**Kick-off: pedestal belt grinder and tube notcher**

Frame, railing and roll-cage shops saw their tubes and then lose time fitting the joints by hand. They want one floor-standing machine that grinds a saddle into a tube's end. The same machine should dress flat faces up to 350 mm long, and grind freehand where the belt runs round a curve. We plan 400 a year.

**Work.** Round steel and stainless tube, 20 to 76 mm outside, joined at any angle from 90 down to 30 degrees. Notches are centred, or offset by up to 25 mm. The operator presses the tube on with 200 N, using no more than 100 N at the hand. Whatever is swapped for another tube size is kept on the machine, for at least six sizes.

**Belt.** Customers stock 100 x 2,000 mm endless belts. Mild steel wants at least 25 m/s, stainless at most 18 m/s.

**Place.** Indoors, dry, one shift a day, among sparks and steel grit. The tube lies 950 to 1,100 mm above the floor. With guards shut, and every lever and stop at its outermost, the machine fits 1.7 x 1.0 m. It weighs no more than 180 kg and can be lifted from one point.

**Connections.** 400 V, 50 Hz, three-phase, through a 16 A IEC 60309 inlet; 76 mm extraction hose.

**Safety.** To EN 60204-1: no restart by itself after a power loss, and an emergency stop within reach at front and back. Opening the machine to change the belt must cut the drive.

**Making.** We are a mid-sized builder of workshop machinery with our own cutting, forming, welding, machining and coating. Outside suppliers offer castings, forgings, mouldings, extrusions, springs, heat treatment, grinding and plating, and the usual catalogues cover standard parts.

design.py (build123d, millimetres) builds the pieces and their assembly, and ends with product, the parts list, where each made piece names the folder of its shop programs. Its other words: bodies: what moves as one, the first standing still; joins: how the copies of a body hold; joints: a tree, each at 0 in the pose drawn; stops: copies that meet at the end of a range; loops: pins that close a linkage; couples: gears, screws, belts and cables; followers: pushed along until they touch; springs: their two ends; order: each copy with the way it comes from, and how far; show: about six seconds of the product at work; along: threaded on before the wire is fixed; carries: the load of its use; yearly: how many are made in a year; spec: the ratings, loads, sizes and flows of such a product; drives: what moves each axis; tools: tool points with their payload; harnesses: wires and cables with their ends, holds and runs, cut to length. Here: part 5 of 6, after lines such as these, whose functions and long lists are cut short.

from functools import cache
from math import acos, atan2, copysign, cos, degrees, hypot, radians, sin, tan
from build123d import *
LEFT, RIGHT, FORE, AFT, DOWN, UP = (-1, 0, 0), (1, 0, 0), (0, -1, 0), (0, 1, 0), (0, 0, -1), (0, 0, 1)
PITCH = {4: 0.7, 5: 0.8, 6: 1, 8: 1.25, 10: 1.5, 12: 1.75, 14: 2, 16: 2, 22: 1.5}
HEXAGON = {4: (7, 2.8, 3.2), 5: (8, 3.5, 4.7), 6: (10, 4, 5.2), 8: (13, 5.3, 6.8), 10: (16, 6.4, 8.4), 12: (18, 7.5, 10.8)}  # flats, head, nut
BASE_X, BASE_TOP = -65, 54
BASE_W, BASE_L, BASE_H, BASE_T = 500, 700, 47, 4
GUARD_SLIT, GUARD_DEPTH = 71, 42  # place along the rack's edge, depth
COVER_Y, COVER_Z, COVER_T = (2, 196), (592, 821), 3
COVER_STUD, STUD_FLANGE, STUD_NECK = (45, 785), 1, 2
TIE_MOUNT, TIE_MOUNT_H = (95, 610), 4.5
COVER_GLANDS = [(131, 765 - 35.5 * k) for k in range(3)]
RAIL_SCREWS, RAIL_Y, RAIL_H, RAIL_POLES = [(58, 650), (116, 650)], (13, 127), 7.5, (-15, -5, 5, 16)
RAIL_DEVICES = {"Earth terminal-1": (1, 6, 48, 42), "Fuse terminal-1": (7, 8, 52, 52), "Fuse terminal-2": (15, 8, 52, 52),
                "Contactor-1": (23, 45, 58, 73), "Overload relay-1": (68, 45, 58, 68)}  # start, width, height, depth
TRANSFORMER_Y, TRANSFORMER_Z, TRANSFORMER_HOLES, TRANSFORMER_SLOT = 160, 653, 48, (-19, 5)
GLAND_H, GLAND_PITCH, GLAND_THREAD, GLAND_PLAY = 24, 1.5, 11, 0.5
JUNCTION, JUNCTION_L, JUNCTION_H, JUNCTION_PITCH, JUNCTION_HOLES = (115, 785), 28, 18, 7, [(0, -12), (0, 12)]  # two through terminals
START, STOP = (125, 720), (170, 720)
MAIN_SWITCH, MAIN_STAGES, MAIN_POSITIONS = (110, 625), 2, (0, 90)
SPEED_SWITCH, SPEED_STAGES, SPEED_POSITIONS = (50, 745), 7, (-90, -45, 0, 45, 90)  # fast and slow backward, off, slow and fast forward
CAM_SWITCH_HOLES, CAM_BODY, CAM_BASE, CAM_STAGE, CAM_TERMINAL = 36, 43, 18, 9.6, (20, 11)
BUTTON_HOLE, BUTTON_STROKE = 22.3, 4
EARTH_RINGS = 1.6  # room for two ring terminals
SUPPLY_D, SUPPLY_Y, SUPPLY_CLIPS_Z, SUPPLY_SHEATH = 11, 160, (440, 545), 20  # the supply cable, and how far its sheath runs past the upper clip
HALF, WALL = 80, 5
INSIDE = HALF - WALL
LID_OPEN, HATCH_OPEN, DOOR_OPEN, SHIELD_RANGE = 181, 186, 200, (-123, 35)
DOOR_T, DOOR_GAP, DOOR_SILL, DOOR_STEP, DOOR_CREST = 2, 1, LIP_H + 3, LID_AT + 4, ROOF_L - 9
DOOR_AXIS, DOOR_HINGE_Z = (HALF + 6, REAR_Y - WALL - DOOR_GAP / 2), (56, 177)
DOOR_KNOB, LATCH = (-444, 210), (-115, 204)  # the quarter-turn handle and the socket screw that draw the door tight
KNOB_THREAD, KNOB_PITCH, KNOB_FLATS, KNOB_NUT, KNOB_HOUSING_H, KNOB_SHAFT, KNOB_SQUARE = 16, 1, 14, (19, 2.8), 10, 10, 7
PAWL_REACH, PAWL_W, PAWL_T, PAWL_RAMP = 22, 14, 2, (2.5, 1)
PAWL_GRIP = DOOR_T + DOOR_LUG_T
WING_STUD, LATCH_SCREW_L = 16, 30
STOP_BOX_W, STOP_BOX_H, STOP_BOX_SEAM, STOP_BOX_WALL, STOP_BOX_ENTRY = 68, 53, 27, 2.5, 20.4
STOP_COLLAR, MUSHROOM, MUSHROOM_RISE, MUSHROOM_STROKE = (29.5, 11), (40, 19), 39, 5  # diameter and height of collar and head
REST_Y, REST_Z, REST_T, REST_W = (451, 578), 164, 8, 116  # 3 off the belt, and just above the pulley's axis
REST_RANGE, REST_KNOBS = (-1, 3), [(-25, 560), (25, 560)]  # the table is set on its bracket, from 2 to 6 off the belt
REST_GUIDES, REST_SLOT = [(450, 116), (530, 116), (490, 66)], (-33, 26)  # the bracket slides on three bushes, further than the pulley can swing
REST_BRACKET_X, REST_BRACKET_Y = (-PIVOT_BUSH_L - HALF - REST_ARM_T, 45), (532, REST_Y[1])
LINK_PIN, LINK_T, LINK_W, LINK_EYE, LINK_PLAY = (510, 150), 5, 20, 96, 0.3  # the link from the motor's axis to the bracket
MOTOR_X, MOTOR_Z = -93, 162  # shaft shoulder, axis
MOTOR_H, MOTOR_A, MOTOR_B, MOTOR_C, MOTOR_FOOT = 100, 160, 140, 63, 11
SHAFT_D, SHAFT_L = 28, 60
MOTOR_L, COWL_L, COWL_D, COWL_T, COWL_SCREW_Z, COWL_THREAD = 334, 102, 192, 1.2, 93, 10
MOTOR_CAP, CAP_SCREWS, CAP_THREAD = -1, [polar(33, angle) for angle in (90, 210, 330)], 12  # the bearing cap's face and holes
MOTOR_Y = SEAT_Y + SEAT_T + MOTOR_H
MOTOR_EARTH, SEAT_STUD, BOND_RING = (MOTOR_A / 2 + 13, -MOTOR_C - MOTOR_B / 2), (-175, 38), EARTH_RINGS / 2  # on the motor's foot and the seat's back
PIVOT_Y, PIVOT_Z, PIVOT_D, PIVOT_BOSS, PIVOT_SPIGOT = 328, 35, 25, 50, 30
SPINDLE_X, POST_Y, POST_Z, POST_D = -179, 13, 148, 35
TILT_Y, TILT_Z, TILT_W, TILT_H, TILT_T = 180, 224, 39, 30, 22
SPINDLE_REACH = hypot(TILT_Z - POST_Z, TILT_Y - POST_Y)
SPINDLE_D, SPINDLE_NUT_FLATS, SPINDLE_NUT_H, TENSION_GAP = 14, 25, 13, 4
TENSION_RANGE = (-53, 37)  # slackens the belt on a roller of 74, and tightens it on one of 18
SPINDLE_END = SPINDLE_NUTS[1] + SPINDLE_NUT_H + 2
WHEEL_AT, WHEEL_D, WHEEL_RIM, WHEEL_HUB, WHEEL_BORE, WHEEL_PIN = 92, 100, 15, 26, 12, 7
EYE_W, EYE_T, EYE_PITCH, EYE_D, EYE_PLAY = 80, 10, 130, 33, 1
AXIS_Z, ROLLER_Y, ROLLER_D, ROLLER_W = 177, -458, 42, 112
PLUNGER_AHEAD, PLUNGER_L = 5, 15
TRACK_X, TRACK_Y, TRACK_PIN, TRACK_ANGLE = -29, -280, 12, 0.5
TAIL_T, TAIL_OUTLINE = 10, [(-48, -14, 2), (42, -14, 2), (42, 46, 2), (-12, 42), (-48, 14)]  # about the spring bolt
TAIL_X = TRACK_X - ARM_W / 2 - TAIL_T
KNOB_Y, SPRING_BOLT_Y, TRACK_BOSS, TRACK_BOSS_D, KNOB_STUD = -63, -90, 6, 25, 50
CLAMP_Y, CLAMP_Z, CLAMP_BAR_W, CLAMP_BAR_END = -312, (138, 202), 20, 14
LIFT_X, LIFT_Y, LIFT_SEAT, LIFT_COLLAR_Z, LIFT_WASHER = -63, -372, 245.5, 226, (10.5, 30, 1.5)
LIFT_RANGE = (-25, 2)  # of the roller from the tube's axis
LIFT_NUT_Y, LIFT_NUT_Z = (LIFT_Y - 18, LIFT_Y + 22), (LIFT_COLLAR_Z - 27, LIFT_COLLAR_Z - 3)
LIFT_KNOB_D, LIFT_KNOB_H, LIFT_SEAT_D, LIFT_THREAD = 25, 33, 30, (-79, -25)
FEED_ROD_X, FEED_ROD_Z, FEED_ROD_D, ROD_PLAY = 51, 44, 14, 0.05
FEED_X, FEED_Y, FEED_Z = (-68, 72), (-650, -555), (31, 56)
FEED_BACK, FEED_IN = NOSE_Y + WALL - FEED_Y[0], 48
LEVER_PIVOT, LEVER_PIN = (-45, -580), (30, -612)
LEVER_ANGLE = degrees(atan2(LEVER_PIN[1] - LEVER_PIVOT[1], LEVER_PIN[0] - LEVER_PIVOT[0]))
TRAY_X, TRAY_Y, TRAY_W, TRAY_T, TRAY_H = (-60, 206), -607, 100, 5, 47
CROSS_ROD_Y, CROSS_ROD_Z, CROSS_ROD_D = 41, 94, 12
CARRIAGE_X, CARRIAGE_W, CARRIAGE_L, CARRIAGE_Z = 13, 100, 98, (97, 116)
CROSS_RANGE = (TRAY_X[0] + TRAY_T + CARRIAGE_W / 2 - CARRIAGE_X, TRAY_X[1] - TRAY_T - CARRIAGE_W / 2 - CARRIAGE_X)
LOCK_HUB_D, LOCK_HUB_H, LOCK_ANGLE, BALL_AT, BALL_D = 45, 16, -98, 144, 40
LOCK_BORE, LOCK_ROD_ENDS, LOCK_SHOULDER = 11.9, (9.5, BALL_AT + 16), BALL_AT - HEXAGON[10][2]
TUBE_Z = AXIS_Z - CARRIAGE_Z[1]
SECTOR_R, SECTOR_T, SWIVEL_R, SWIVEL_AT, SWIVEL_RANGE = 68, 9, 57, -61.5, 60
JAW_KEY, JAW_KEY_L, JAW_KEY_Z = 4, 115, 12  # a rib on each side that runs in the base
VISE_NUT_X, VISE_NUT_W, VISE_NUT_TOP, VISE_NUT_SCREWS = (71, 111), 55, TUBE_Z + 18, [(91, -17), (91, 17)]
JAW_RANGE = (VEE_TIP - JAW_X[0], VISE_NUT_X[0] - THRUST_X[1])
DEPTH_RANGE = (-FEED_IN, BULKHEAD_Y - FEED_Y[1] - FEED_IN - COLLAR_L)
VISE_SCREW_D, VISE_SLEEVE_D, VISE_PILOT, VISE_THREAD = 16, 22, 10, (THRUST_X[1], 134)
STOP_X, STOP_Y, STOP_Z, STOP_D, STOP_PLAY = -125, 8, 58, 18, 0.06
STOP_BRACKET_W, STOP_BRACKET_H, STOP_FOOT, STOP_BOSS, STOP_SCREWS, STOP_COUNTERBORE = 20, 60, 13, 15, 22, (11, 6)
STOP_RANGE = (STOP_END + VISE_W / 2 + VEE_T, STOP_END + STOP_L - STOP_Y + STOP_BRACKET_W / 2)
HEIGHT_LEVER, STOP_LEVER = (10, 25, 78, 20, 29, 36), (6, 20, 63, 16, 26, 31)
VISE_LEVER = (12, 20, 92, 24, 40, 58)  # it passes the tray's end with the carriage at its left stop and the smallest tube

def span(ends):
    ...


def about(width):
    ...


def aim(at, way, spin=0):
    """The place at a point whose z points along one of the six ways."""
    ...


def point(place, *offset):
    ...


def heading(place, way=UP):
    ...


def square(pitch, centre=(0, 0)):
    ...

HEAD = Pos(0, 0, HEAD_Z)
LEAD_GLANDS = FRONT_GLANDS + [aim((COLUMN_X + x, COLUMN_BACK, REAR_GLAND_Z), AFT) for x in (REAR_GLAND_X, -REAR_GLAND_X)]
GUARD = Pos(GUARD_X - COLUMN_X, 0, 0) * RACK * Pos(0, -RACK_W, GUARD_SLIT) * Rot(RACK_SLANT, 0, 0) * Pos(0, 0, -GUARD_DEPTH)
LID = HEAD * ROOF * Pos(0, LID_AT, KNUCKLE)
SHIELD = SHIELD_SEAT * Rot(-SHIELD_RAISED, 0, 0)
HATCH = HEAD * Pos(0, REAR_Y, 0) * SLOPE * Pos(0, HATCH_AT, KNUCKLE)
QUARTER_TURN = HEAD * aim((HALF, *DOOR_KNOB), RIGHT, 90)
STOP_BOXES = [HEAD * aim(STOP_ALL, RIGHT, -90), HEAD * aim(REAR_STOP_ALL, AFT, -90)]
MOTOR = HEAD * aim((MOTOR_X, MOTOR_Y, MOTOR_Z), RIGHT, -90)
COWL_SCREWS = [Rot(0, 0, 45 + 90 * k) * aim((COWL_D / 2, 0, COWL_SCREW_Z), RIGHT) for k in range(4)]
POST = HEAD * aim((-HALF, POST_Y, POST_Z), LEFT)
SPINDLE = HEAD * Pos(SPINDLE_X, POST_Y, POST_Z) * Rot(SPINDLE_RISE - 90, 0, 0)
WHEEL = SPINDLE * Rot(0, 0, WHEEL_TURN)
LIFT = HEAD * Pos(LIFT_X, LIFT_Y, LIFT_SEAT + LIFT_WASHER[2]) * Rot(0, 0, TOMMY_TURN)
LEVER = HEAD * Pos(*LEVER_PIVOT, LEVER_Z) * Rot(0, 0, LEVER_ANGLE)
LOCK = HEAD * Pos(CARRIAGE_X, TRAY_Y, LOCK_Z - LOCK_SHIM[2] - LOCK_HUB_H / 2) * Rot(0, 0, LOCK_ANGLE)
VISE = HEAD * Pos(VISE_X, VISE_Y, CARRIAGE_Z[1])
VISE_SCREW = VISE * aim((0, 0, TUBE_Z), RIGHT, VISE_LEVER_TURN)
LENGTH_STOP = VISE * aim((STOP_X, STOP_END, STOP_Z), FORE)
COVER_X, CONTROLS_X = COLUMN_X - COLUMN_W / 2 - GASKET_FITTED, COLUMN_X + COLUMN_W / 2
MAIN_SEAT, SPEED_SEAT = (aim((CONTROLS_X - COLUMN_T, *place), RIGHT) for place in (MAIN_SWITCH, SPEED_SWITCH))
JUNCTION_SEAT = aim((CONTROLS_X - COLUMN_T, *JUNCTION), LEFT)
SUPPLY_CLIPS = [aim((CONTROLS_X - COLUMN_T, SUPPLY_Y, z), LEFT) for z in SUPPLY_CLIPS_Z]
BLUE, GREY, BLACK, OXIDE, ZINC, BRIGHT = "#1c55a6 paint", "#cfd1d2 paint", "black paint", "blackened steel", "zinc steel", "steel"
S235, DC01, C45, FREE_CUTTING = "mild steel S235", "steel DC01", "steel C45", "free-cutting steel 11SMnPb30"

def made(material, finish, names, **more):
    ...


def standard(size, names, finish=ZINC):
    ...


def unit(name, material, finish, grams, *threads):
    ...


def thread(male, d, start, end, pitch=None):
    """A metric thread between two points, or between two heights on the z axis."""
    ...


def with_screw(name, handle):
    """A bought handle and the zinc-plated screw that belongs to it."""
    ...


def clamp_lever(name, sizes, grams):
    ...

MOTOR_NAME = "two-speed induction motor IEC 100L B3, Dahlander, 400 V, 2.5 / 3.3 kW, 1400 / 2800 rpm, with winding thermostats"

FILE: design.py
LID_HINGE_NAME, SHIELD_HINGE_NAME, DOOR_HINGE_NAME = "weld-on butt hinge 150 x 32", "torque hinge 145 x 50, 0.4 N m", "weld-on barrel hinge 60 x 12"
START_NAME, STOP_NAME, STOP_ALL_NAME = "push button 22 mm, green", "push button 22 mm, red", "emergency stop station 68 x 68, 40 mm head, 1 NC"
MAIN_NAME, SPEED_NAME = "rotary cam switch 0-1, 3 poles, 400 V 20 A", "reversing pole-changing rotary cam switch 2-1-0-1-2, 3 poles and an early-break auxiliary contact for each direction, 400 V 20 A"
BEARING_NAME, DOOR_SWITCH_NAME = "shielded ball bearing 608-2Z, 8 x 22 x 7", "safety door switch 31 x 96, positive opening, 24 V 3 A"
EARTH_NAME, QUARTER_TURN_NAME = "earth terminal for DIN rail, four conductors, 4 mm2", "quarter-turn latch M16 with T handle and spring detent, pawl 22"

PIECES = {
    **made(S235, BLUE, "Base, Stiffener, Column left, Column right, Foot plate, Top plate, Rack, Electrical cover"),
    **made(S235, GREY, "Housing, Nose plate, Bulkhead, Baffle, Rear wall, Rib, Work stop, Nip bar, Height seat, Hinge shaft, Emergency plate, Latch boss, Door lug, Keeper, Tongue bracket"),
    **made(S235, GREY, "Tracking boss", threads=[thread(False, 10, -WALL, TRACK_BOSS)]),
    **made(DC01, GREY, "Door, Lid, Hatch"),
    **made(DC01, BLACK, "Guard plate, Shaft guard, Front box, Front port side, Front box side, Rear box, Rear port side, Rear box side"),
    **made(S235, BLACK, "Port flange, Port tube, Rest arm, Rest table, Seat plate, Seat lug, Long cheek, Short cheek, Lifting plate"),
    **made(S235, GREY, "Platen, Platen bracket, Platen lug"),
    **made(S235, OXIDE, "Clevis, Roller arm, Arm tail, Left prong, Right prong, Lever stub, Tray, Lock plate"),
    **made(S235, OXIDE, "Feed lever"),
    **made(S235, OXIDE, "Jaw cover, Jaw side, Hinge washer, Rest bracket, Rest link, Guard ring"),
    **made(S235, OXIDE, "Height slide", threads=[thread(False, 10, *[(LIFT_X + INSIDE, LIFT_Y, z) for z in LIFT_NUT_Z])]),
    **made(S235, ZINC, "Feed slide, Stop bracket, Stop rod, Stop tab, Pulley washer"),
    **made(C45, ZINC, "Stop arm"),
    **made(C45, OXIDE, "Clamp bar, Carriage, Vise base, Jaw block, Vee plate, Jaw plate, Tilt block, Tommy bar"),
    **made("ductile iron", OXIDE, "Thrust block"),
    **made(C45, OXIDE, "Vise screw", threads=[thread(True, VISE_SCREW_D, *VISE_THREAD)]),
    **made("ductile iron", OXIDE, "Vise nut", threads=[thread(False, VISE_SCREW_D, *[(x, 0, TUBE_Z) for x in VISE_NUT_X])]),
    **made(C45, BRIGHT, "Roller, Feed rod, Cross rod"),
    **made(C45, ZINC, "Spindle", threads=[thread(True, SPINDLE_D, -WHEEL_AT, SPINDLE_END)]),
    **made(FREE_CUTTING, OXIDE, "Post, Height collar, Depth collar, Vise collar, Pivot bush, Drive bush"),
    **made(FREE_CUTTING, OXIDE, "Swivel nut", threads=[thread(False, SPINDLE_D, *[(x, 0, 0) for x in about(POST_D)])]),
    **made(FREE_CUTTING, OXIDE, "Height screw", threads=[thread(True, 10, *LIFT_THREAD)]),
    **made(FREE_CUTTING, OXIDE, "Lock hub", threads=[thread(False, 12, *about(LOCK_HUB_H))]),
    **made(FREE_CUTTING, OXIDE, "Lock rod", threads=[thread(True, 10, LOCK_ROD_ENDS[1], LOCK_SHOULDER)]),
    **made(FREE_CUTTING, ZINC, "Spindle nut", threads=[thread(False, SPINDLE_D, 0, SPINDLE_NUT_H)]),
    **made("spring steel", ZINC, "Tension spring"),
    **made("aluminium A356", "aluminium", "Pulley"),
    **made("rubber NR", "black rubber", "Tread"),
    **made("foam", "black rubber", "Cover gasket"),  # closed-cell EPDM
    **made("aluminium 5052-H32", "aluminium", "Scale"),
    **made("PC", "clear", "Shield"),

    **standard("ISO4017 M5x10", "Motor earth screw"),
    **standard("ISO4017 M6x20", "Cross rod bolt"),
    **standard("ISO4017 M8x16", "Foot bolt, Trunnion bolt, Stop bolt"),
    **standard("ISO4017 M8x20", "Rest bolt, Feed rod bolt"),
    **standard("ISO4017 M8x25", "Vee bolt"),
    **standard("ISO4017 M8x30", "Pivot bolt"),
    **standard("ISO4017 M8x30", "Rest arm bolt", OXIDE),
    **standard("ISO4017 M8x60", "Drive bolt"),
    **standard("ISO4017 M8x90", "Spring bolt"),
    **standard("ISO4017 M10x20", "Column bolt"),
    **standard("ISO4017 M10x25", "Pulley bolt, Platen bolt, Motor bolt"),
    **standard("ISO4017 M10x35", "Long motor bolt"),
    **standard("ISO4017 M12x20", "Head bolt"),
    **standard("ISO4017 M12x35", "Post bolt"),
    **standard("ISO4762 M5x10", "Port screw, Rear box screw"),
    **standard("ISO4762 M5x8", "Box screw"),
    **standard("ISO4762 M6x10", "Post screw"),
    **standard("ISO4762 M6x12", "Pointer screw"),
    **standard("ISO4762 M6x16", "Bracket screw"),
    **standard("ISO4762 M8x25", "Swivel screw, Vise base screw"),
    **standard("ISO4762 M8x30", "Latch screw"),
    **standard("ISO4762 M10x20", "Hinge screw"),
    **standard("ISO10642 M4x12", "Shield screw"),
    **standard("ISO10642 M5x16", "Jaw screw", OXIDE),
    **standard("ISO10642 M6x16", "Tray screw"),
    **standard("ISO10642 M8x35", "Centre screw"),
    **standard("ISO7045 M4x6", "Clip screw, Block screw"),
    **standard("ISO7045 M4x8", "Cowl screw, Emergency screw, Pawl screw"),
    **standard("ISO7045 M4x10", "Gear screw, Inlet screw, Supply clip screw, Tongue screw"),
    **standard("ISO7045 M4x16", "Switch screw, Guard screw"),
    **standard("ISO7045 M4x20", "Hatch screw"),
    **standard("ISO7045 M4x35", "Door switch screw"),
    **standard("ISO7045 M5x10", "Cover screw"),
    **standard("ISO4026 M4x5", "Height set screw", OXIDE),
    **standard("ISO4026 M5x6", "Spindle set screw", OXIDE),
    **standard("ISO4026 M6x8", "Collar screw", OXIDE),
    **standard("ISO4026 M8x10", "Jack screw"),
    **standard("ISO4026 M12x50", "Lock stud", OXIDE),
    **standard("ISO4032 M4", "Gear nut, Shield nut, Supply clip nut, Tongue nut, Hatch nut"),
    **standard("ISO4032 M5", "Earth nut, Cover earth nut, Seat earth nut, Loom nut"),
    **standard("ISO4032 M8", "Rest arm nut, Spring bolt nut"),
    **standard("ISO4032 M10", "Motor nut, Tracking nut, Ball nut"),
    **standard("CLINCH M5", "Clinch nut"),
    **standard("ISO4035 M6", "Plunger nut", OXIDE),
    **standard("ISO7040 M8", "Spring lock nut, Pivot nut"),
    **standard("ISO7040 M10", "Tracking stop nut"),
    **standard("ISO7089 M4", "Shield washer"),
    **standard("ISO7089 M5", "Loom washer, Cover spacer"),
    **standard("ISO7089 M6", "Rest washer, Cross rod washer"),
    **standard("ISO7089 M8", "Trunnion washer, Spring bolt washer, Feed rod washer, Swivel washer, Vee washer, Stop washer, Link washer, Foot bolt washer"),
    **standard("ISO7089 M10", "Column washer, Motor washer, Platen washer"),
    **standard("ISO7089 M12", "Post washer"),
    **standard("ISO7089 M14", "Thrust washer"),
    **standard("ISO2338 6x30", "Lock pin", BRIGHT),
    **standard("ISO2338 12x45", "Clevis pin", BRIGHT),

    **dict.fromkeys(("Seat washer", "Lever washer", "Guide washer"), unit("large or penny washer ISO7093 M8, 24 x 2, zinc steel", S235, ZINC, 6)),
    "Rest arm washer": unit("large or penny washer ISO7093 M8, 24 x 2, blackened steel", S235, OXIDE, 6),
    "Clamp washer": unit("large or penny washer ISO7093 M10, 30 x 2.5, zinc steel", S235, ZINC, 12),
    "Head washer": unit("toothed lock washer DIN6798 A M12, 20.5 x 1", "spring steel", ZINC, 1.5),
    "Motor lock washer": unit("split lock washer DIN127 B M10, 18.1 x 2.2", "spring steel", ZINC, 2.5),
    "Foot washer": unit("penny washer M8, 35 x 1.5, zinc steel", S235, ZINC, 11),
    "Height washer": unit("penny washer M10, 30 x 1.5, zinc steel", S235, ZINC, 7),
    "Hub ring": unit("support ring 28 x 40 x 2, hardened steel, DIN 988", "spring steel", BRIGHT, 10),
    "Clevis shim": unit("shim ring 12 x 18 x 0.5, steel, DIN 988", DC01, BRIGHT, 0.55),
    "Lock shim": unit("shim ring 12 x 18 x 1, steel, DIN 988", DC01, BRIGHT, 1.1),
    "Foot": unit("rubber buffer 40 x 50, female M8", "rubber", "black rubber", 95, thread(False, 8, BASE_TOP - BASE_T, BASE_TOP - BASE_T - 13)),
    "Pulley key": unit("parallel key DIN6885 A 8 x 7 x 50, steel C45", C45, BRIGHT, 21),
    "Handwheel pin": unit("spring pin 4 x 24", "spring steel", OXIDE, 1.4),
    "Vise pin": unit("spring pin 4 x 22", "spring steel", OXIDE, 1.3),
    "Pointer spacer": unit("aluminium round spacer M6 x 5, plain, outside 12", "aluminium 6061-T6", "aluminium", 1.1),
    "Feed bush": unit("wrapped composite bush 14 x 16 x 15", "sintered bronze", "bronze", 5.3),  # PTFE and bronze on a steel back
    "Seat bush": unit("wrapped composite bush 25 x 28 x 20", "sintered bronze", "bronze", 18.7),  # PTFE and bronze on a steel back
    "Feed wiper": unit("metal-cased rod wiper 14 x 20 x 3", "rubber NBR", "black rubber", 1.5),
    "Bearing inner": unit(BEARING_NAME, "bearing steel 100Cr6", BRIGHT, 4),
    "Bearing outer": unit(BEARING_NAME, "bearing steel 100Cr6", BRIGHT, 8),
    "Ball plunger": unit("ball plunger M6 x 15, socket, steel, 7 to 14 N", FREE_CUTTING, OXIDE, 2.5, thread(True, 6, -PLUNGER_L, 0)),
    "Die spring": unit("die spring 16 x 8, free length 38, 34 N/mm", "spring steel", "blue paint", 17),
    "Ball knob": unit("ball knob DIN 319 C40, M10, black", "bakelite", "black plastic", 44, thread(False, 10, 0, 18)),
    **with_screw("Handwheel", unit("three-spoke handwheel 100, bore 12, with grip", "bakelite", "black plastic", 188)),
    "Tracking knob": unit("star knob 50, M10 x 50", "PA6", "black plastic", 60, thread(True, 10, 0, -KNOB_STUD)),
    "Rest knob": unit("wing knob 30, M6 x 16", "PA6", "black plastic", 8, thread(True, 6, 0, -WING_STUD)),
    "Door knob": unit(QUARTER_TURN_NAME, "zinc", BLACK, 28, thread(False, 4, 0.2 - PAWL_GRIP - PAWL_T, 1)),
    "Knob housing": unit(QUARTER_TURN_NAME, "zinc", BLACK, 17, thread(True, KNOB_THREAD, 0, 0.1 - PAWL_GRIP, KNOB_PITCH)),
    "Knob nut": unit(QUARTER_TURN_NAME, S235, ZINC, 2.5, thread(False, KNOB_THREAD, 0, KNOB_NUT[1], KNOB_PITCH)),
    "Knob pawl": unit(QUARTER_TURN_NAME, S235, ZINC, 5),
    **clamp_lever("Height lever", HEIGHT_LEVER, 139),
    **clamp_lever("Vise lever", VISE_LEVER, 228),
    **clamp_lever("Stop lever", STOP_LEVER, 68),
    "Grip": unit("ribbed hand grip 20 x 137", "TPE", "#3a3c40 plastic", 75),
    "Edge trim": {**unit("clip-on edge trim 4.5 x 12.5 for 1.5 mm sheet", "PVC", "#1c55a6 plastic", 22), "flexible": True},
    "Graphite strip": unit("graphite platen cloth 100 x 569", "fabric", "dark grey fabric", 53),
    "Belt": unit("abrasive belt 100 x 2000, zirconia, grit 36", "fabric", "#1f8a80 fabric", 260),
    "Lid hinge": unit(LID_HINGE_NAME, S235, GREY, 55),
    "Lid leaf": unit(LID_HINGE_NAME, S235, GREY, 36),
    "Shield hinge": unit(SHIELD_HINGE_NAME, S235, GREY, 66),
    "Shield leaf": unit(SHIELD_HINGE_NAME, S235, GREY, 48),
    "Door hinge pin": unit(DOOR_HINGE_NAME, S235, GREY, 32),
    "Door hinge socket": unit(DOOR_HINGE_NAME, S235, GREY, 18),
    "Motor case": unit(MOTOR_NAME, "aluminium A380", BLACK, 18500, *[thread(False, 4, (x, y, MOTOR_CAP), (x, y, MOTOR_CAP - CAP_THREAD)) for x, y in CAP_SCREWS],
                       thread(False, 5, *[(MOTOR_EARTH[0], y - MOTOR_H, MOTOR_EARTH[1]) for y in (MOTOR_FOOT, 0)]),
                       *[thread(False, 4, *[tuple(point(Pos(0, 0, -MOTOR_L) * seat, 0, 0, -z)) for z in (COWL_T, COWL_THREAD)]) for seat in COWL_SCREWS]),
    "Motor cowl": unit(MOTOR_NAME, DC01, BLACK, 700),
    "Motor shaft": unit(MOTOR_NAME, C45, OXIDE, 8800, thread(False, 10, SHAFT_L, SHAFT_L - 24)),
    "Gland": unit("cable gland M20 x 1.5, for 6 to 12 mm cable", "PA6", "black plastic", 10, thread(True, 20, 0, -GLAND_THREAD, GLAND_PITCH)),
    "Gland nut": unit("gland lock nut M20 x 1.5", "PA6", "black plastic", 2, thread(False, 20, 0, 6, GLAND_PITCH)),
    "Lead gland": unit("cable gland M12 x 1.5, for 3 to 6.5 mm cable", "PA6", "black plastic", 4, thread(True, 12, 0, -GLAND_THREAD, GLAND_PITCH)),
    "Lead gland nut": unit("gland lock nut M12 x 1.5", "PA6", "black plastic", 1, thread(False, 12, 0, 6, GLAND_PITCH)),
    "Cable clip": unit("steel cable clip for 6 mm, hole M4", DC01, ZINC, 4),
    "Loom clip": unit("steel cable clip for 16 mm, hole M5", DC01, ZINC, 7),
    "Supply clip": unit("steel cable clip for 11 mm, hole M4", DC01, ZINC, 4),
    "Tie mount": unit("self-adhesive cable tie mount 19 x 19", "PA6", "white plastic", 0.7),
    **dict.fromkeys(("Earth stud", "Cover earth stud", "Seat earth stud", "Loom stud"),
                    unit("weld stud M5 x 16, ISO 13918 PT, steel 4.8, copper plated", S235, "copper plated steel", 2.1, thread(True, 5, STUD_NECK, 16))),
    "DIN rail": unit("DIN rail 35 x 7.5", "galvanised steel DX51D", ZINC, 40),
    "Earth terminal": unit(EARTH_NAME, "PA6", "green plastic", 10),
    "Earth bar": unit(EARTH_NAME, "brass C260", "brass", 10),
    "Fuse terminal": unit("fuse terminal for DIN rail, 500 V, slow fuse 0.125 A", "PA6", "grey plastic", 20),
    "Contactor": unit("contactor for DIN rail, 3 poles + 1 NO, 400 V 12 A, coil 24 V", "PA6", "grey plastic", 230),
    "Overload relay": unit("thermal overload relay for DIN rail, 400 V, 5.5 to 8 A", "PA6", "grey plastic", 170),
    "Transformer": unit("control transformer 400 V / 24 V, 20 VA, short-circuit-proof", S235, "dark grey paint", 520),
    "Start barrel": unit(START_NAME, "PA6", "black plastic", 12, thread(True, 22, 0, -18)),
    "Start button": unit(START_NAME, "PA6", "green plastic", 3),
    "Stop barrel": unit(STOP_NAME, "PA6", "black plastic", 12, thread(True, 22, 0, -18)),
    "Stop button": unit(STOP_NAME, "PA6", "red plastic", 3),
    "Emergency box": unit(STOP_ALL_NAME, "ABS", "grey plastic", 60),
    "Emergency lid": unit(STOP_ALL_NAME, "ABS", "yellow plastic", 40),
    "Emergency collar": unit(STOP_ALL_NAME, "PA6", "black plastic", 14),
    "Emergency button": unit(STOP_ALL_NAME, "PA6", "red plastic", 14),
    "Emergency gland": unit("snap-in cable gland for a 20.4 hole, for 5 to 9 mm cable", "PA6", "black plastic", 12),
    "Emergency plug": unit("snap-in blanking cap for a 20.4 hole", "PA6", "black plastic", 3),
    **{f"{name} contact": unit(kind, "PA6", "black plastic", 22, thread(False, 22, 0, -15)) for name, kind in (("Start", START_NAME), ("Stop", STOP_NAME))},
    "Main plate": unit(MAIN_NAME, "PA6", "yellow plastic", 12),
    "Main knob": unit(MAIN_NAME, "PA6", "red plastic", 8),
    "Speed plate": unit(SPEED_NAME, "PA6", "light grey plastic", 12),
    "Speed knob": unit(SPEED_NAME, "PA6", "black plastic", 8),
    **{name: unit(kind, "PA6", "dark grey plastic", grams, *[thread(False, 4, (x, y, 0), (x, y, -12)) for x, y in square(CAM_SWITCH_HOLES)])
       for name, kind, grams in (("Main switch", MAIN_NAME, 90), ("Speed switch", SPEED_NAME, 190))},
    "Main terminals": unit(MAIN_NAME, "brass C260", "brass", 16),
    "Speed terminals": unit(SPEED_NAME, "brass C260", "brass", 30),
    "Inlet": unit("mains inlet plug IEC 60309, 400 V 16 A, 3P + E", "PA6", "red plastic", 130),
    "Door switch": unit(DOOR_SWITCH_NAME, "PA6-GF30", "red plastic", 120),
    "Hatch switch": unit("coded magnetic safety switch 36 x 26 x 13, changeover contact, 24 V 2 A", "PA6-GF30", "red plastic", 18),
    "Hatch magnet": unit("coded magnet 36 x 26 x 13 for a guard interlock", "PA6-GF30", "red plastic", 20),
    "Terminal block": unit("terminal block with fixing flanges, 2 poles, 2.5 mm2, 450 V 24 A", "PA6", "grey plastic", 10),
    "Switch tongue": unit("straight tongue 16 x 3 for a guard interlock", "stainless steel 304", BRIGHT, 19),
}


# Bodies, joints and order of assembly

def named(text):
    """Copies from a list such as "Base, Gland-4, Foot-1..4"; a bare name is its first copy."""
    copies = []
    for item in text.split(", "):
        name, _, numbers = item.partition("-")
        ends = [int(n) for n in (numbers or "1").split("..")]
        copies += [item] if item[0] == "@" else [f"{name}-{n}" for n in range(ends[0], ends[-1] + 1)]
    return copies


def joined(how, host, others):
    return [[copy, named(host)[0], how] for copy in named(others)]


def joint(name, kind, on, at, axis, ends=None, holds_by=None, **more):
    """A joint that moves the body of the same name."""
    return {"name": name, "type": kind, "on": on, "moves": name, "at": list(at), "axis": list(axis),
            **({"range": list(ends)} if ends else {}), **({"holds_by": named(holds_by)} if holds_by else {}), **more}


def stop(name, at, between):
    return {"joint": name, "at": at, "between": named(between)}


def put(text, way=None, travel=60, **more):
    """Steps that come from one way; "; " parts one step from the next."""
    return [{"put": named(step), **({"from": list(way), "travel": travel} if way else {}), **more} for step in text.split("; ")]


def group(name, *steps):
    return [{"group": name, "steps": sum(steps, [])}]


def head(x, y, z):
    return point(HEAD, x, y, z)


def lever_turn(feed):
    return degrees(atan2(LEVER_PIN[1] + feed - LEVER_PIVOT[1], LEVER_PIN[0] - LEVER_PIVOT[0])) - LEVER_ANGLE


def pulley_shift(tension):
    """How far the pulley moves back when the spindle is screwed in by so much."""
    post, tilt = hypot(POST_Y - PIVOT_Y, POST_Z - PIVOT_Z), hypot(TILT_Y - PIVOT_Y, TILT_Z - PIVOT_Z)
    turn = span([acos((post ** 2 + tilt ** 2 - reach ** 2) / (2 * post * tilt)) for reach in (SPINDLE_REACH, SPINDLE_REACH + tension)])
    return (MOTOR_Z - PIVOT_Z) * sin(turn) - (MOTOR_Y - PIVOT_Y) * (1 - cos(turn))


ALONG_SPINDLE, BACK_SPINDLE = heading(SPINDLE), heading(SPINDLE, DOWN)
LEVERS_OFF, CROSS_FREE, SWIVEL_FREE = {"lower height lever": 40, "upper height lever": 40}, {"cross lock": -30}, {"swivel lock": 60}
REST_FREE = {"left rest knob": 180, "right rest knob": 180}
DOOR_FREE = {"latch": 7 * 360, "door knob": 90}

BODIES = {
    "frame": "Base",  # the belt counts to it, though it runs and follows roller and pulley
    "guard plate": "Guard plate",
    "lid": "Lid, Lid leaf, Edge trim-1..2",
    "shield": "Shield, Shield leaf, Shield screw-1..4, Shield washer-1..4, Shield nut-1..4",
    "hatch": "Hatch, Lid leaf-2, Hatch magnet, Hatch screw-3..4, Hatch nut-1..2",
    "door": "Door, Door hinge socket-1..2, Knob housing, Knob nut, Latch boss, Tongue bracket, Switch tongue, Tongue screw-1..2, Tongue nut-1..2",
    "latch": "Latch screw",
    "door knob": "Door knob, Knob pawl, Pawl screw",
    "lifting plate": "Lifting plate",
    "rest slide": "Rest bracket",
    "rest link": "Rest link, Link washer, Pivot bush-4, Guide washer-4, Rest bolt-4",
    "rear rest": "Rest table, Rest washer-1..2",
    "left rest knob": "Rest knob-1",
    "right rest knob": "Rest knob-2",
    "motor seat": "Seat plate, Seat lug-1..2, Seat bush-1..2, Long cheek, Short cheek, Motor case, Motor cowl, Cowl screw-1..4, Motor washer-1..5, Motor bolt-1..3, "
                  "Long motor bolt, Motor nut, Jack screw-1..4, Trunnion washer-1..2, Trunnion bolt-1..2, Shaft guard, Guard ring, Guard screw-1..3, "
                  "Motor lock washer-1..3, Motor earth screw, Seat earth stud, Seat earth nut-1..2",
    "pulley": "Motor shaft, Hub ring, Pulley key, Pulley, Tread, Pulley washer, Pulley bolt",
    "swivel nut": "Swivel nut",
    "tension": "Spindle, Handwheel, Handwheel screw, Handwheel pin, Spindle nut-1..2, Spindle set screw-1..2",
    "tilt block": "Tilt block, Thrust washer, Tension spring",
    "height": "Height slide, Clevis, Clevis pin, Clevis shim",
    "height screw": "Height screw, Tommy bar, Height collar, Height set screw",
    "lower height lever": "Height lever-1, Height lever screw-1",
    "upper height lever": "Height lever-2, Height lever screw-2",
    "fork": "Roller arm, Arm tail, Left prong, Right prong, Ball plunger-1..2, Plunger nut-1..2, Bearing outer-1..2, Pointer screw, Pointer spacer",
    "roller": "Roller, Bearing inner-1..2",
    "tracking": "Tracking knob, Tracking stop nut",
    "tracking nut": "Tracking nut",
    "spring seat": "Seat washer-1",
    "feed": "Feed slide, Feed bush-1..4, Feed wiper-1..4, Drive bush, Lever washer-2, Drive bolt, Tray, Tray screw-1..4, Cross rod-1..2, "
            "Cross rod washer-1..4, Cross rod bolt-1..4",
    "depth stop": "Depth collar, Collar screw-1",
    "feed lever": "Feed lever, Lever stub, Grip",
    "cross": "Carriage, Lock stud, Lock pin-1..2, Lock plate, Centre screw, Swivel washer",
    "swivel lock": "Swivel screw",
    "cross lock": "Lock shim, Lock hub, Lock rod, Ball nut, Ball knob",
    "swivel": "Vise base, Jaw block, Vise nut, Vise base screw-1..4, Vee plate-1..2, Vee washer-1..4, Vee bolt-1..4, Stop bracket, Bracket screw-1..2",
    "jaw": "Jaw cover, Jaw side-1..2, Jaw plate, Thrust block, Jaw screw-1..2",
    "vise screw": "Vise screw, Vise collar, Collar screw-2, Vise lever, Vise lever screw, Vise pin",
    "stop lever": "Stop lever, Stop lever screw",
    "length stop": "Stop rod, Stop tab, Stop washer, Stop bolt",
    "stop arm": "Stop arm",
    "start": "Start button",
    "stop": "Stop button",
    "emergency stop": "Emergency button-1",
    "rear emergency stop": "Emergency button-2",
    "main switch": "Main knob",
    "speed switch": "Speed knob",
}

JOINTS = [
    joint("guard plate", "slide", "frame", point(GUARD, 0, 0, 0), heading(GUARD), (0, GUARD_DEPTH + 10), loose=True),
    joint("lid", "hinge", "frame", point(LID, 0, 0, 0), LEFT, (0, LID_OPEN)),
    joint("shield", "hinge", "frame", point(SHIELD, 0, 0, 0), LEFT, SHIELD_RANGE, "Shield hinge, Shield leaf"),
    joint("hatch", "hinge", "frame", point(HATCH, 0, 0, 0), RIGHT, (0, HATCH_OPEN)),
    joint("door", "hinge", "frame", head(*DOOR_AXIS, DOOR_HINGE_Z[0]), UP, (0, DOOR_OPEN), after=DOOR_FREE, lifts_off=True),
    joint("latch", "screw", "frame", head(HALF - DOOR_T, *LATCH), RIGHT, (0, DOOR_FREE["latch"]), pitch=PITCH[8], comes_out=True),
    joint("door knob", "hinge", "door", point(QUARTER_TURN, 0, 0, KNOB_HOUSING_H / 2), RIGHT, (0, DOOR_FREE["door knob"]), "Knob housing, Door knob"),
    joint("lifting plate", "hinge", "frame", point(POST, 0, 0, EYE_T / 2), RIGHT, slack=True),
    joint("rest slide", "slide", "frame", head(REST_BRACKET_X[0] + REST_T / 2, *REST_GUIDES[0]), AFT, map(pulley_shift, TENSION_RANGE)),
    joint("rest link", "hinge", "rest slide", head(REST_BRACKET_X[0] + REST_T / 2, *LINK_PIN), RIGHT),
    joint("rear rest", "slide", "rest slide", head(0, REST_KNOBS[0][1], REST_Z - REST_T), AFT, REST_RANGE, "Rest table, Rest bracket", after=REST_FREE),
    *[joint(name, "screw", "rear rest", head(*at, REST_Z - REST_T), DOWN, (0, turn), pitch=PITCH[6]) for (name, turn), at in zip(REST_FREE.items(), REST_KNOBS)],
    joint("motor seat", "hinge", "frame", head(SPINDLE_X, PIVOT_Y, PIVOT_Z), RIGHT),
    joint("pulley", "hinge", "motor seat", point(MOTOR, 0, 0, 0), RIGHT),
    joint("swivel nut", "hinge", "frame", point(SPINDLE, 0, 0, 0), RIGHT),
    joint("tension", "screw", "swivel nut", point(SPINDLE, 0, 0, 0), ALONG_SPINDLE, [360 * mm / PITCH[SPINDLE_D] for mm in TENSION_RANGE], pitch=PITCH[SPINDLE_D]),
    joint("tilt block", "hinge", "tension", point(SPINDLE, 0, 0, SPINDLE_REACH), ALONG_SPINDLE),  # it also slides against the spring, up to the rear nut
    *[joint(name, "screw", "frame", head(-HALF, CLAMP_Y, z), LEFT, (0, turn), pitch=PITCH[10]) for (name, turn), z in zip(LEVERS_OFF.items(), CLAMP_Z)],
    joint("height screw", "hinge", "frame", head(LIFT_X, LIFT_Y, LIFT_SEAT), UP, [-360 * mm / PITCH[10] for mm in LIFT_RANGE[::-1]], after=LEVERS_OFF),
    joint("height", "slide", "frame", head(-INSIDE, CLAMP_Y, AXIS_Z), UP, LIFT_RANGE, "Height slide, Clamp bar", after=LEVERS_OFF),
    joint("fork", "hinge", "height", head(TRACK_X, TRACK_Y, AXIS_Z), UP, about(2 * TRACK_ANGLE)),
    joint("roller", "hinge", "fork", head(0, ROLLER_Y, AXIS_Z), RIGHT),  # with the belt off it also pulls out forward, bearings and all, past the plungers
    joint("tracking", "screw", "frame", head(-HALF, KNOB_Y, AXIS_Z), RIGHT, (-360, 360), pitch=PITCH[10], after={"tracking nut": 360}),
    joint("tracking nut", "screw", "tracking", head(-HALF - TRACK_BOSS, KNOB_Y, AXIS_Z), LEFT, (0, 360), pitch=PITCH[10]),
    joint("spring seat", "slide", "frame", head(TAIL_X + TAIL_T, SPRING_BOLT_Y, AXIS_Z), RIGHT, about(2 * PITCH[10])),
    joint("feed", "slide", "frame", head(0, TRAY_Y, FEED_ROD_Z), AFT, (FEED_BACK, FEED_IN)),
    joint("depth stop", "slide", "frame", head(FEED_ROD_X, FEED_Y[1] + FEED_IN, FEED_ROD_Z), AFT, DEPTH_RANGE, "Collar screw-1, Feed rod-2"),  # its screw is slackened first
    joint("feed lever", "hinge", "frame", point(LEVER, 0, 0, 0), UP, (lever_turn(FEED_BACK), lever_turn(FEED_IN))),
    joint("cross", "slide", "feed", head(CARRIAGE_X, TRAY_Y, CROSS_ROD_Z), RIGHT, CROSS_RANGE, "Lock plate, Cross rod", after=CROSS_FREE),  # the plate sinks with its hub
    joint("cross lock", "screw", "cross", point(LOCK, 0, 0, 0), UP, (CROSS_FREE["cross lock"], 0), pitch=PITCH[12]),
    joint("swivel lock", "screw", "cross", point(VISE, *polar(SWIVEL_R, SWIVEL_AT), 0), UP, (0, SWIVEL_FREE["swivel lock"]), pitch=PITCH[8]),
    joint("swivel", "hinge", "cross", point(VISE, 0, 0, 0), UP, (0, SWIVEL_RANGE), "Swivel washer, Vise base", after={**CROSS_FREE, **SWIVEL_FREE, "cross": 135}),
    joint("vise screw", "screw", "swivel", point(VISE, VISE_NUT_X[0], 0, TUBE_Z), RIGHT, [360 * mm / PITCH[VISE_SCREW_D] for mm in JAW_RANGE], pitch=PITCH[VISE_SCREW_D]),
    joint("jaw", "slide", "swivel", point(VISE, VISE_NUT_X[0], 0, JAW_KEY_Z), RIGHT, JAW_RANGE),
    joint("stop lever", "screw", "swivel", point(VISE, STOP_X - STOP_BOSS, STOP_Y, STOP_Z), LEFT, (0, 90), pitch=PITCH[6]),
    joint("length stop", "slide", "swivel", point(VISE, STOP_X, STOP_Y, STOP_Z), FORE, STOP_RANGE, "Stop lever, Stop rod", after={"stop lever": 90}, comes_out=True),
    joint("stop arm", "hinge", "length stop", point(LENGTH_STOP, 0, 0, 0), FORE, (0, 180)),
    *[joint(name, "slide", "frame", (CONTROLS_X, *at), LEFT, (0, BUTTON_STROKE)) for name, at in (("start", START), ("stop", STOP))],
    *[joint(name, "slide", "frame", point(box, 0, 0, STOP_BOX_H), heading(box, DOWN), (0, MUSHROOM_STROKE)) for name, box in zip(("emergency stop", "rear emergency stop"), STOP_BOXES)],
    joint("main switch", "hinge", "frame", (CONTROLS_X, *MAIN_SWITCH), LEFT, MAIN_POSITIONS, "Main switch, Main knob"),
    joint("speed switch", "hinge", "frame", (CONTROLS_X, *SPEED_SWITCH), LEFT, (SPEED_POSITIONS[0], SPEED_POSITIONS[-1]), "Speed switch, Speed knob"),
]

ORDER = sum([
    # Stand and switchgear
    put("Base"), put("Stiffener-1..2; Foot-1..4", DOWN), put("Foot washer-1..4; Foot bolt washer-1..4; Foot bolt-1..4", UP),
    group("right half", put("Column right"), put("Earth stud-1..2, Loom stud-2", LEFT)),
    group("column", put("Column left"), put("Clinch nut-11..14; Foot plate, Top plate; @right half", RIGHT, 150), put("Rack-1..2", FORE)),
    put("@column", UP), put("Column washer-1..4; Column bolt-1..4", DOWN),
    put("Lead gland-1..2", heading(LEAD_GLANDS[0])), put("Lead gland nut-2; Lead gland nut-1", path=[[0, 20, -4], [0, 50, -50], [-160, 0, 0]]),
    put("Lead gland-3..4", AFT), put("Lead gland nut-3; Lead gland nut-4", path=[[0, -20, 0], [0, -50, -50], [-160, 0, 0]]), put("Terminal block; Block screw-1..2", LEFT, 160),
    put("Earth nut-1..2", LEFT, 160), put("Loom clip-2; Loom washer-2; Loom nut-2", path=[[-30, 0, 0], [0, 50, 50], [-130, 0, 0]]), put("Supply clip screw-1..2", RIGHT),
    *[put(f"Supply clip-{k}; Supply clip nut-{k}", path=[[-30, 0, 0], [0, -40, sum(COVER_Z) / 2 - z], [-150, 0, 0]]) for k, z in enumerate(SUPPLY_CLIPS_Z, 1)],
    put("Start barrel, Start button; Stop barrel, Stop button", RIGHT),
    put("Main switch, Main terminals; Speed switch, Speed terminals; Start contact, Stop contact", LEFT, 200),
    put("Main plate, Main knob; Speed plate, Speed knob; Switch screw-1..8", RIGHT), put("Inlet; Inlet screw-1..4", AFT), put("Earth nut-3..4", LEFT, 160),

    group("panel", put("Electrical cover"), put("Cover earth stud, Loom stud-1; Cover gasket, Tie mount, Cover earth nut-1, Loom clip-1; Cover spacer-1..4, Cover earth nut-2, Loom washer-1; Loom nut-1", RIGHT),
          put("Gland-1..3; Gear screw-1..2", LEFT), put("Gland nut-1..3; DIN rail; Gear nut-1..2", RIGHT),
          put("Earth terminal, Earth bar; Fuse terminal-1; Fuse terminal-2; Contactor; Overload relay", RIGHT, 90),
          put("Transformer", RIGHT), put("Gear screw-3..4", LEFT), put("Gear nut-3..4", RIGHT, 90)),

    # Housing
    group("housing", put("Housing"), put("Nose plate, Bulkhead; Work stop, Height seat", UP, 150), put("Rear wall; Lid hinge-2, Lid leaf-2; Hatch", AFT, 100),
          put("Rib, Hinge shaft, Tracking boss", LEFT), put("Emergency plate", DOWN), put("Door lug, Nip bar", RIGHT, 160), put("Baffle", path=[[0, 0, 60], [170, 0, 0]]),
          put("Lid hinge-1, Lid leaf-1; Shield hinge, Shield leaf", UP), put("Lid", RIGHT, 200)),
    put("@housing", UP), put("Head washer-1..2; Head bolt-1..2", path=[[0, 0, 80], [150, 0, 0]]),
    put("Scale", LEFT), put("Door switch, Cable clip-1..3; Door switch screw-1..2, Clip screw-1..3", DOWN),
    put("Hatch switch, Hatch magnet, Cable clip-4..5; Hatch screw-1..4, Clip screw-4..5", AFT), put("Hatch nut-1..2", path=[[0, -30, 0], [170, 0, 0]]),
    *[group(f"emergency box {k}", put(f"Emergency box-{k}"), put(f"Emergency gland-{k}", heading(box, AFT)), put(f"Emergency plug-{k}", heading(box, FORE)))
      + put(f"@emergency box {k}; Emergency screw-{2 * k - 1}..{2 * k}; Emergency lid-{k}, Emergency collar-{k}, Emergency button-{k}", heading(box), 100) for k, box in enumerate(STOP_BOXES, 1)],
    group("front box", put("Front port side"), put("Clinch nut-1..4; Front box; Front box side", RIGHT), put("Port flange-1; Port tube-1; Port screw-1..4", LEFT)),
    group("rear box", put("Rear port side"), put("Clinch nut-5..8; Rear box", LEFT), put("Clinch nut-9..10", path=[[0, 0, -25], [-150, 0, 0]]),
          put("Rear box side", LEFT), put("Port flange-2; Port tube-2; Port screw-5..8", RIGHT)),
    put("@front box; @rear box; Box screw-1..6", DOWN), put("Rear box screw-1..2", path=[[0, 0, 70], [150, 0, 0]]),
    put("Rest arm; Rest arm washer-1..2; Rest arm bolt-1..2", LEFT), put("Rest arm nut-1..2", path=[[20, 0, 0], [0, 0, 60], [170, 0, 0]]),
    put("Pivot bush-1..3; Rest bracket; Guide washer-1..3; Rest bolt-1..3", LEFT, 180), put("Pivot bush-4", RIGHT, 200),
    put("Rest table", AFT, 120), put("Rest washer-1..2; Rest knob-1..2", path=[[0, 0, -30], [0, 60, 0]]),

    # Roller holder and platen
    group("fork", put("Roller arm"), put("Arm tail, Left prong", LEFT), put("Right prong", RIGHT)),
    group("holder", put("Height slide"), put("Clevis; Clamp bar; @fork; Clevis shim", RIGHT, 120), put("Clevis pin", UP)),
    put("@holder", RIGHT, 200), put("Clamp washer-1..2; Height lever-1, Height lever screw-1; Height lever-2, Height lever screw-2; Pointer spacer; Pointer screw", LEFT),
    group("height screw", put("Height screw"), put("Tommy bar", heading(LIFT, RIGHT))),
    put("Height collar", RIGHT, 180), put("Height washer; @height screw", UP, 100), put("Height set screw", RIGHT, 180),
    put("Spring bolt nut", path=[[0, 0, -40], [180, 0, 0]]), put("Spring bolt washer; Spring bolt", LEFT, 110),
    put("Seat washer-1; Die spring; Seat washer-2; Spring lock nut", RIGHT, 150),
    group("tracking knob", put("Tracking knob"), put("Tracking nut", RIGHT)), put("Tracking stop nut", path=[[0, 0, -40], [180, 0, 0]]), put("@tracking knob", LEFT),
    group("platen", put("Platen"), put("Platen bracket, Keeper", DOWN), put("Platen lug", LEFT), put("Graphite strip", UP)),
    put("@platen", path=[[0, 0, -4], [200, 0, 0]]), put("Platen washer; Platen bolt", LEFT),
    group("post", put("Post"), put("Lifting plate", RIGHT)), put("@post", LEFT), put("Post washer; Post bolt", RIGHT, 200),
    group("roller", put("Roller"), put("Bearing inner-1, Bearing outer-1", LEFT), put("Bearing inner-2, Bearing outer-2", RIGHT)),
    put("@roller", FORE), put("Ball plunger-1..2; Plunger nut-1..2", path=[[0, 0, -15], [0, -40, 0]]),

    # Motor, tensioner and belt
    group("motor", put("Motor case, Motor cowl, Motor shaft"), *[put(f"Cowl screw-{k}", heading(MOTOR * seat)) for k, seat in enumerate(COWL_SCREWS, 1)],
          put("Hub ring", RIGHT, 80), put("Pulley key", heading(MOTOR, RIGHT)), put("Motor earth screw", AFT)),
    group("motor seat", put("Seat plate"), put("Seat earth stud; Seat lug-1..2", AFT), put("Long cheek, Short cheek; Jack screw-1..4", FORE),
          put("Seat bush-1", LEFT), put("Seat bush-2", RIGHT), put("Seat earth nut-1; Seat earth nut-2", AFT),
          put("@motor; Motor washer-2..4; Motor lock washer-1..3; Motor bolt-1..3", AFT, 260),
          put("Motor washer-1; Long motor bolt", path=[[0, 160, 0], [0, 0, -80]]), put("Motor washer-5; Motor nut", FORE),
          put("Guard ring; Rest link; Shaft guard; Guard screw-1..3", RIGHT, 80)),
    put("@motor seat", LEFT, 220, aside=dict.fromkeys(named("Rest bracket, Pivot bush-4, Rest table, Rest washer-1..2, Rest knob-1..2"), [0, REST_SLOT[1] - 1, 0])),
    put("Hinge washer; Hinge screw", LEFT), put("Link washer", path=[[0, 6, 0], [0, 0, 150]]), put("Guide washer-4; Rest bolt-4", LEFT),
    group("tensioner", put("Spindle"), put("Swivel nut; Spindle nut-1; Tension spring; Thrust washer; Tilt block; Spindle nut-2", ALONG_SPINDLE, 250),
          put("Handwheel, Handwheel screw", BACK_SPINDLE), put("Spindle set screw-1..2, Handwheel pin", heading(WHEEL, AFT))),
    put("@tensioner", LEFT, 160, turn={"at": point(SPINDLE, 0, 0, 0), "axis": list(RIGHT), "angle": 25}),
    put("Post screw", AFT), put("Trunnion washer-1; Trunnion bolt-1", LEFT), put("Trunnion washer-2; Trunnion bolt-2", path=[[25, 0, 0], [0, 0, 80]]),
    group("pulley", put("Pulley"), put("Tread", in_place="poured")),  # vulcanised on in a mould
    put("@pulley; Pulley washer; Pulley bolt", RIGHT, 200),
    put("Belt", in_place="wound"),  # endless, and slid on slack from the door's side

    # Slides
    group("feed lever", put("Feed lever"), put("Lever stub; Grip", heading(LEVER, RIGHT), 150)),
    put("Pivot bush-5; @feed lever; Lever washer-1; Pivot bolt", DOWN),
    group("feed slide", put("Feed slide"), put("Feed bush-1..2; Feed wiper-1..2", FORE),
          put("Feed bush-3..4; Feed wiper-3..4; Feed rod-1..2; Depth collar", AFT, 200), put("Collar screw-1", UP)),
    put("Pivot nut, Drive bush; @feed slide", UP, 120), put("Feed rod washer-1..2; Feed rod bolt-1..2", FORE),
    put("Feed rod washer-3..4; Feed rod bolt-3..4", path=[[0, 30, 0], [0, 0, 40], [160, 0, 0]]),
    put("Lever washer-2; Drive bolt", DOWN, 90),
    group("lock lever", put("Lock hub"), put("Lock rod; Ball nut; Ball knob", heading(LOCK, RIGHT))),
    group("carriage", put("Carriage"), put("Lock stud, Lock pin-1..2; Cross rod-1..2; Lock plate; Lock shim; @lock lever", DOWN)),
    group("cross slide", put("Tray"), put("@carriage", UP, 80), put("Cross rod washer-1..2; Cross rod bolt-1..2", LEFT), put("Cross rod washer-3..4; Cross rod bolt-3..4", RIGHT)),
    put("@cross slide", UP, 100),
    put("Tray screw-1..4", UP, 100, aside=dict.fromkeys(named("Carriage, Lock stud, Lock pin-1..2, Lock plate, " + BODIES["cross lock"]), [CROSS_RANGE[1] - 2, 0, 0])),

    # Guards
    put("Edge trim-1", LEFT), put("Edge trim-2", RIGHT),
    put("Shield; Shield washer-1..4; Shield nut-1..4", heading(SHIELD, FORE), 160), put("Shield screw-1..4", heading(SHIELD, DOWN)),
    group("door", put("Door"), put("Latch boss, Tongue bracket", RIGHT), put("Switch tongue", FORE), put("Tongue screw-1..2", AFT), put("Tongue nut-1..2", FORE),
          put("Knob housing, Door knob", RIGHT), put("Knob nut", LEFT)),
    put("@door", RIGHT, 80), put("Knob pawl; Pawl screw", path=[[-10, 0, 0], [0, -70, -3]]),
    put("Door hinge pin-1, Door hinge socket-1; Door hinge pin-2, Door hinge socket-2", RIGHT),  # the halves are welded on before coating, and the door drops onto the pins
    put("Latch screw", RIGHT),

    # Vise
    group("jaw", put("Jaw cover"), put("Jaw side-1", FORE), put("Jaw side-2", AFT), put("Thrust block", DOWN, 80), put("Jaw plate; Jaw screw-1..2", LEFT),
          put("Vise collar; Vise nut", DOWN, 80), put("Vise screw", RIGHT, 160), put("Collar screw-2", DOWN)),
    group("vise", put("Vise base"), put("Centre screw; Jaw block", UP), put("@jaw", RIGHT, 140), put("Vise base screw-1..4", DOWN),
          put("Vee plate-1; Vee washer-1..2; Vee bolt-1..2", FORE), put("Vee plate-2; Vee washer-3..4; Vee bolt-3..4", AFT),
          put("Stop bracket; Bracket screw-1..2", LEFT)),
    put("@vise; Swivel washer; Swivel screw", UP, 100),
    group("length stop", put("Stop rod"), put("Stop tab", DOWN), put("Stop arm; Stop washer; Stop bolt", FORE)),
    put("@length stop", FORE), put("Stop lever, Stop lever screw", LEFT), put("Vise lever, Vise lever screw", RIGHT), put("Vise pin", heading(VISE_SCREW, LEFT)),
    put("Guard plate", heading(GUARD)), put("@panel", LEFT, 120), put("Cover screw-1..4", LEFT),
], [])

# Wiring. Supply: 400 V, 3 phases and earth, 16 A at the inlet, fused at the outlet that feeds it. Control: 24 V, 0.3 A from the transformer behind two fuses.
# Motor, 6.9 A: inlet, a sheathed 4 x 2.5 cable (it stays live), main switch, contactor, overload relay, speed switch, then one 4 x 1.5 cable for each speed.
# The speed switch comes with its links: they close the star point for the fast speed, and swap two phases to run the belt down onto the rear rest.
# The overload relay, set to 6.9 A and to reset itself, guards the fast speed and a stall at either; thermostats in the winding guard both speeds against heat.
# The contactor's coil lies behind the thermostats (2 x 1.5 cable), the speed switch's auxiliary contacts, the hatch switch (3 x 0.75 cable), the rear and the front emergency stop
# (a 2 x 0.75 cable each; these three meet on the terminal block), the stop button, the door switch (2 x 0.75 cable), the start button with the holding contact beside it, and the overload relay's contact.
# One auxiliary contact is shut in the two forward positions, the other in the two backward ones. The hatch switch passes the first with the hatch shut and the second with it open:
# the belt can't be started upward past the open rear window, nor backward with the rear station shut, and moving the hatch stops it.
# The auxiliary contacts open before the poles: any turn of the knob drops the contactor, and only Start runs the motor again.
# All wires between the cover and the column lie in one loop, clipped at both ends, so that the cover comes 300 off and turns round while wired.
# Earth: inlet to a stud of its own on the column; from a second stud to the cover's stud, the earth terminal, the motor cables' fourth cores and the control circuit's 0 V.
# The studs are masked for coating. A wire from the motor's foot bonds its seat, and toothed washers bond the housing to the column.

TERMINAL_X, RAIL_Z, CONTACT_X, TIED_AT = COVER_X + 36, RAIL_SCREWS[0][1], CONTROLS_X - 40, TIE_MOUNT_H + 1.7
WIRED_AFTER, LOOP_L = "Guard plate-1", 560  # the electrical cover goes on last
PHASES = {"L1": "brown", "L2": "black", "L3": "grey"}
SLOW_WAY = [(-202, 450, 801), (-221, 410, 700), (-233, 345, 624), (-218, 262, 588), (-182, 195, 635), (-155, 155, 692), (-140, 136, 745)]
FAST_WAY = [(-178, 470, 813), (-240, 420, 675), (-242, 360, 606), (-216, 295, 580), (-195, 225, 622), (-187, 165, 693), (-154, 136, 724)]
THERMOSTAT_WAY = [(-143, 415, 875), (-143, 372, 835), (-167, 285, 750), (-171, 200, 707), (-149, 145, 698)]
REAR_STOP_WAY, HATCH_WAY = [(72, 501, 862), (72, 475, 835), (72, 380, 835)], [(-72, 468, 833), (-72, 380, 835)]
LOOP_WAY = [(-56, 0, 700), (-50, -18, 640), (-46, 0, 500), (0, 8, 438), (44, 6, 500)]


def terminals(on, at, out, row=AFT, pitch=10):
    return {"on": named(on)[0], "by": "ferrule", "at": list(at), "out": list(out), "row": list(row), "pitch": pitch}


def on_rail(device, way, along=0, ahead=0):
    start, width, height, _ = RAIL_DEVICES[device]
    return terminals(device, (TERMINAL_X + ahead, RAIL_Y[0] + start + width / 2 + along, RAIL_Z + way[2] * height / 2), way)


def on_earth_bar(way, ahead):
    return {**on_rail("Earth terminal-1", way, 0, ahead), "on": "Earth bar-1"}


def on_button(name, way, ahead=0):
    y, z = {"Start": START, "Stop": STOP}[name]
    return terminals(f"{name} contact", (CONTACT_X + ahead, y, z + way[2] * 19), way)


def on_cam_switch(name, way, *contacts):
    """The terminals on one side of a cam switch, for its contacts (stage, row)."""
    seat = {"Main": MAIN_SEAT, "Speed": SPEED_SEAT}[name]
    pins = [point(seat, way[1] * CAM_TERMINAL[0], row * CAM_TERMINAL[1], -CAM_BASE - (stage + 0.5) * CAM_STAGE) for stage, row in contacts]
    return {"on": f"{name} terminals-1", "by": "ferrule", "at": pins[len(pins) // 2], "out": list(way), "row": list(LEFT), "pins": dict(zip("123", pins))}


def on_main_switch(way):
    return on_cam_switch("Main", way, (0, -1), (0, 1), (1, 1))


def on_speed_switch(way, row):
    """The wires go to the first three stages; the switch's own links feed the next three."""
    return on_cam_switch("Speed", way, *[(stage, row) for stage in range(len(PHASES))])


def on_auxiliary(way, row=1):
    """The two contacts share their input; row 1 is shut for running forward, row -1 for backward."""
    return on_cam_switch("Speed", way, (SPEED_STAGES - 1, row))


def on_junction(pole, way):
    return terminals("Terminal block", point(JUNCTION_SEAT, way[1] * JUNCTION_L / 2, about(JUNCTION_PITCH)[pole], JUNCTION_H / 2), way, UP)


def on_transformer(way, along=0):
    return terminals("Transformer", (COVER_X + 59, TRANSFORMER_Y + along, TRANSFORMER_Z + way[2] * 22), way)


def gland_hold(number):
    return {"by": f"Gland-{number}", "at": [COVER_X - COVER_T - 8, *COVER_GLANDS[number - 1]], "along": list(RIGHT)}


def tied(above):
    y, z = TIE_MOUNT
    return {"tie": "Tie mount-1", "at": [COVER_X + TIED_AT, y, z + above], "along": list(AFT)}


def ring_terminals(stud, seat, axis, *outs):
    """The rings that lie on a stud's first nut, each with the way that its wire leaves."""
    return [{"on": stud, "by": "ring M5", "at": point(aim(seat, axis), 0, 0, HEXAGON[5][2] + k * EARTH_RINGS / 2), "out": list(out), "row": list(axis)} for k, out in enumerate(outs)]


def stripped(number):
    return {"by": "strip", "at": [COVER_X + 18, *COVER_GLANDS[number - 1]], "along": list(RIGHT)}


def up_supply(clip, above=0):
    return point(Pos(0, 0, above) * SUPPLY_CLIPS[clip], 0, 0, 1 + SUPPLY_D / 2)


def bundle(via, wires):
    return {"via": via, "cover": "ties"} if len(wires) > 1 else via


def link(name, a, b, wires, *lengths, tie=None):
    """Single wires (net, kind, amps) side by side from one unit to the next; with a tie between them there are two lengths."""
    via = ["a", lengths[0], "tie", lengths[1], "b"] if tie else ["a", *lengths, "b"]
    return {"name": name, "after": "Transformer-1", "ends": {"a": a, "b": b}, **({"holds": {"tie": tie}} if tie else {}),
            "runs": [bundle(via, wires)], "wires": strands("a", "b", wires)}


def power(stage, mm2):
    return [(phase + stage, f"{mm2} mm2 {colour} 600 V", 6.9) for phase, colour in PHASES.items()]


def control(net):
    return [(net, "0.75 mm2 red 600 V", 0.3)]  # insulated like the mains wires beside which it lies
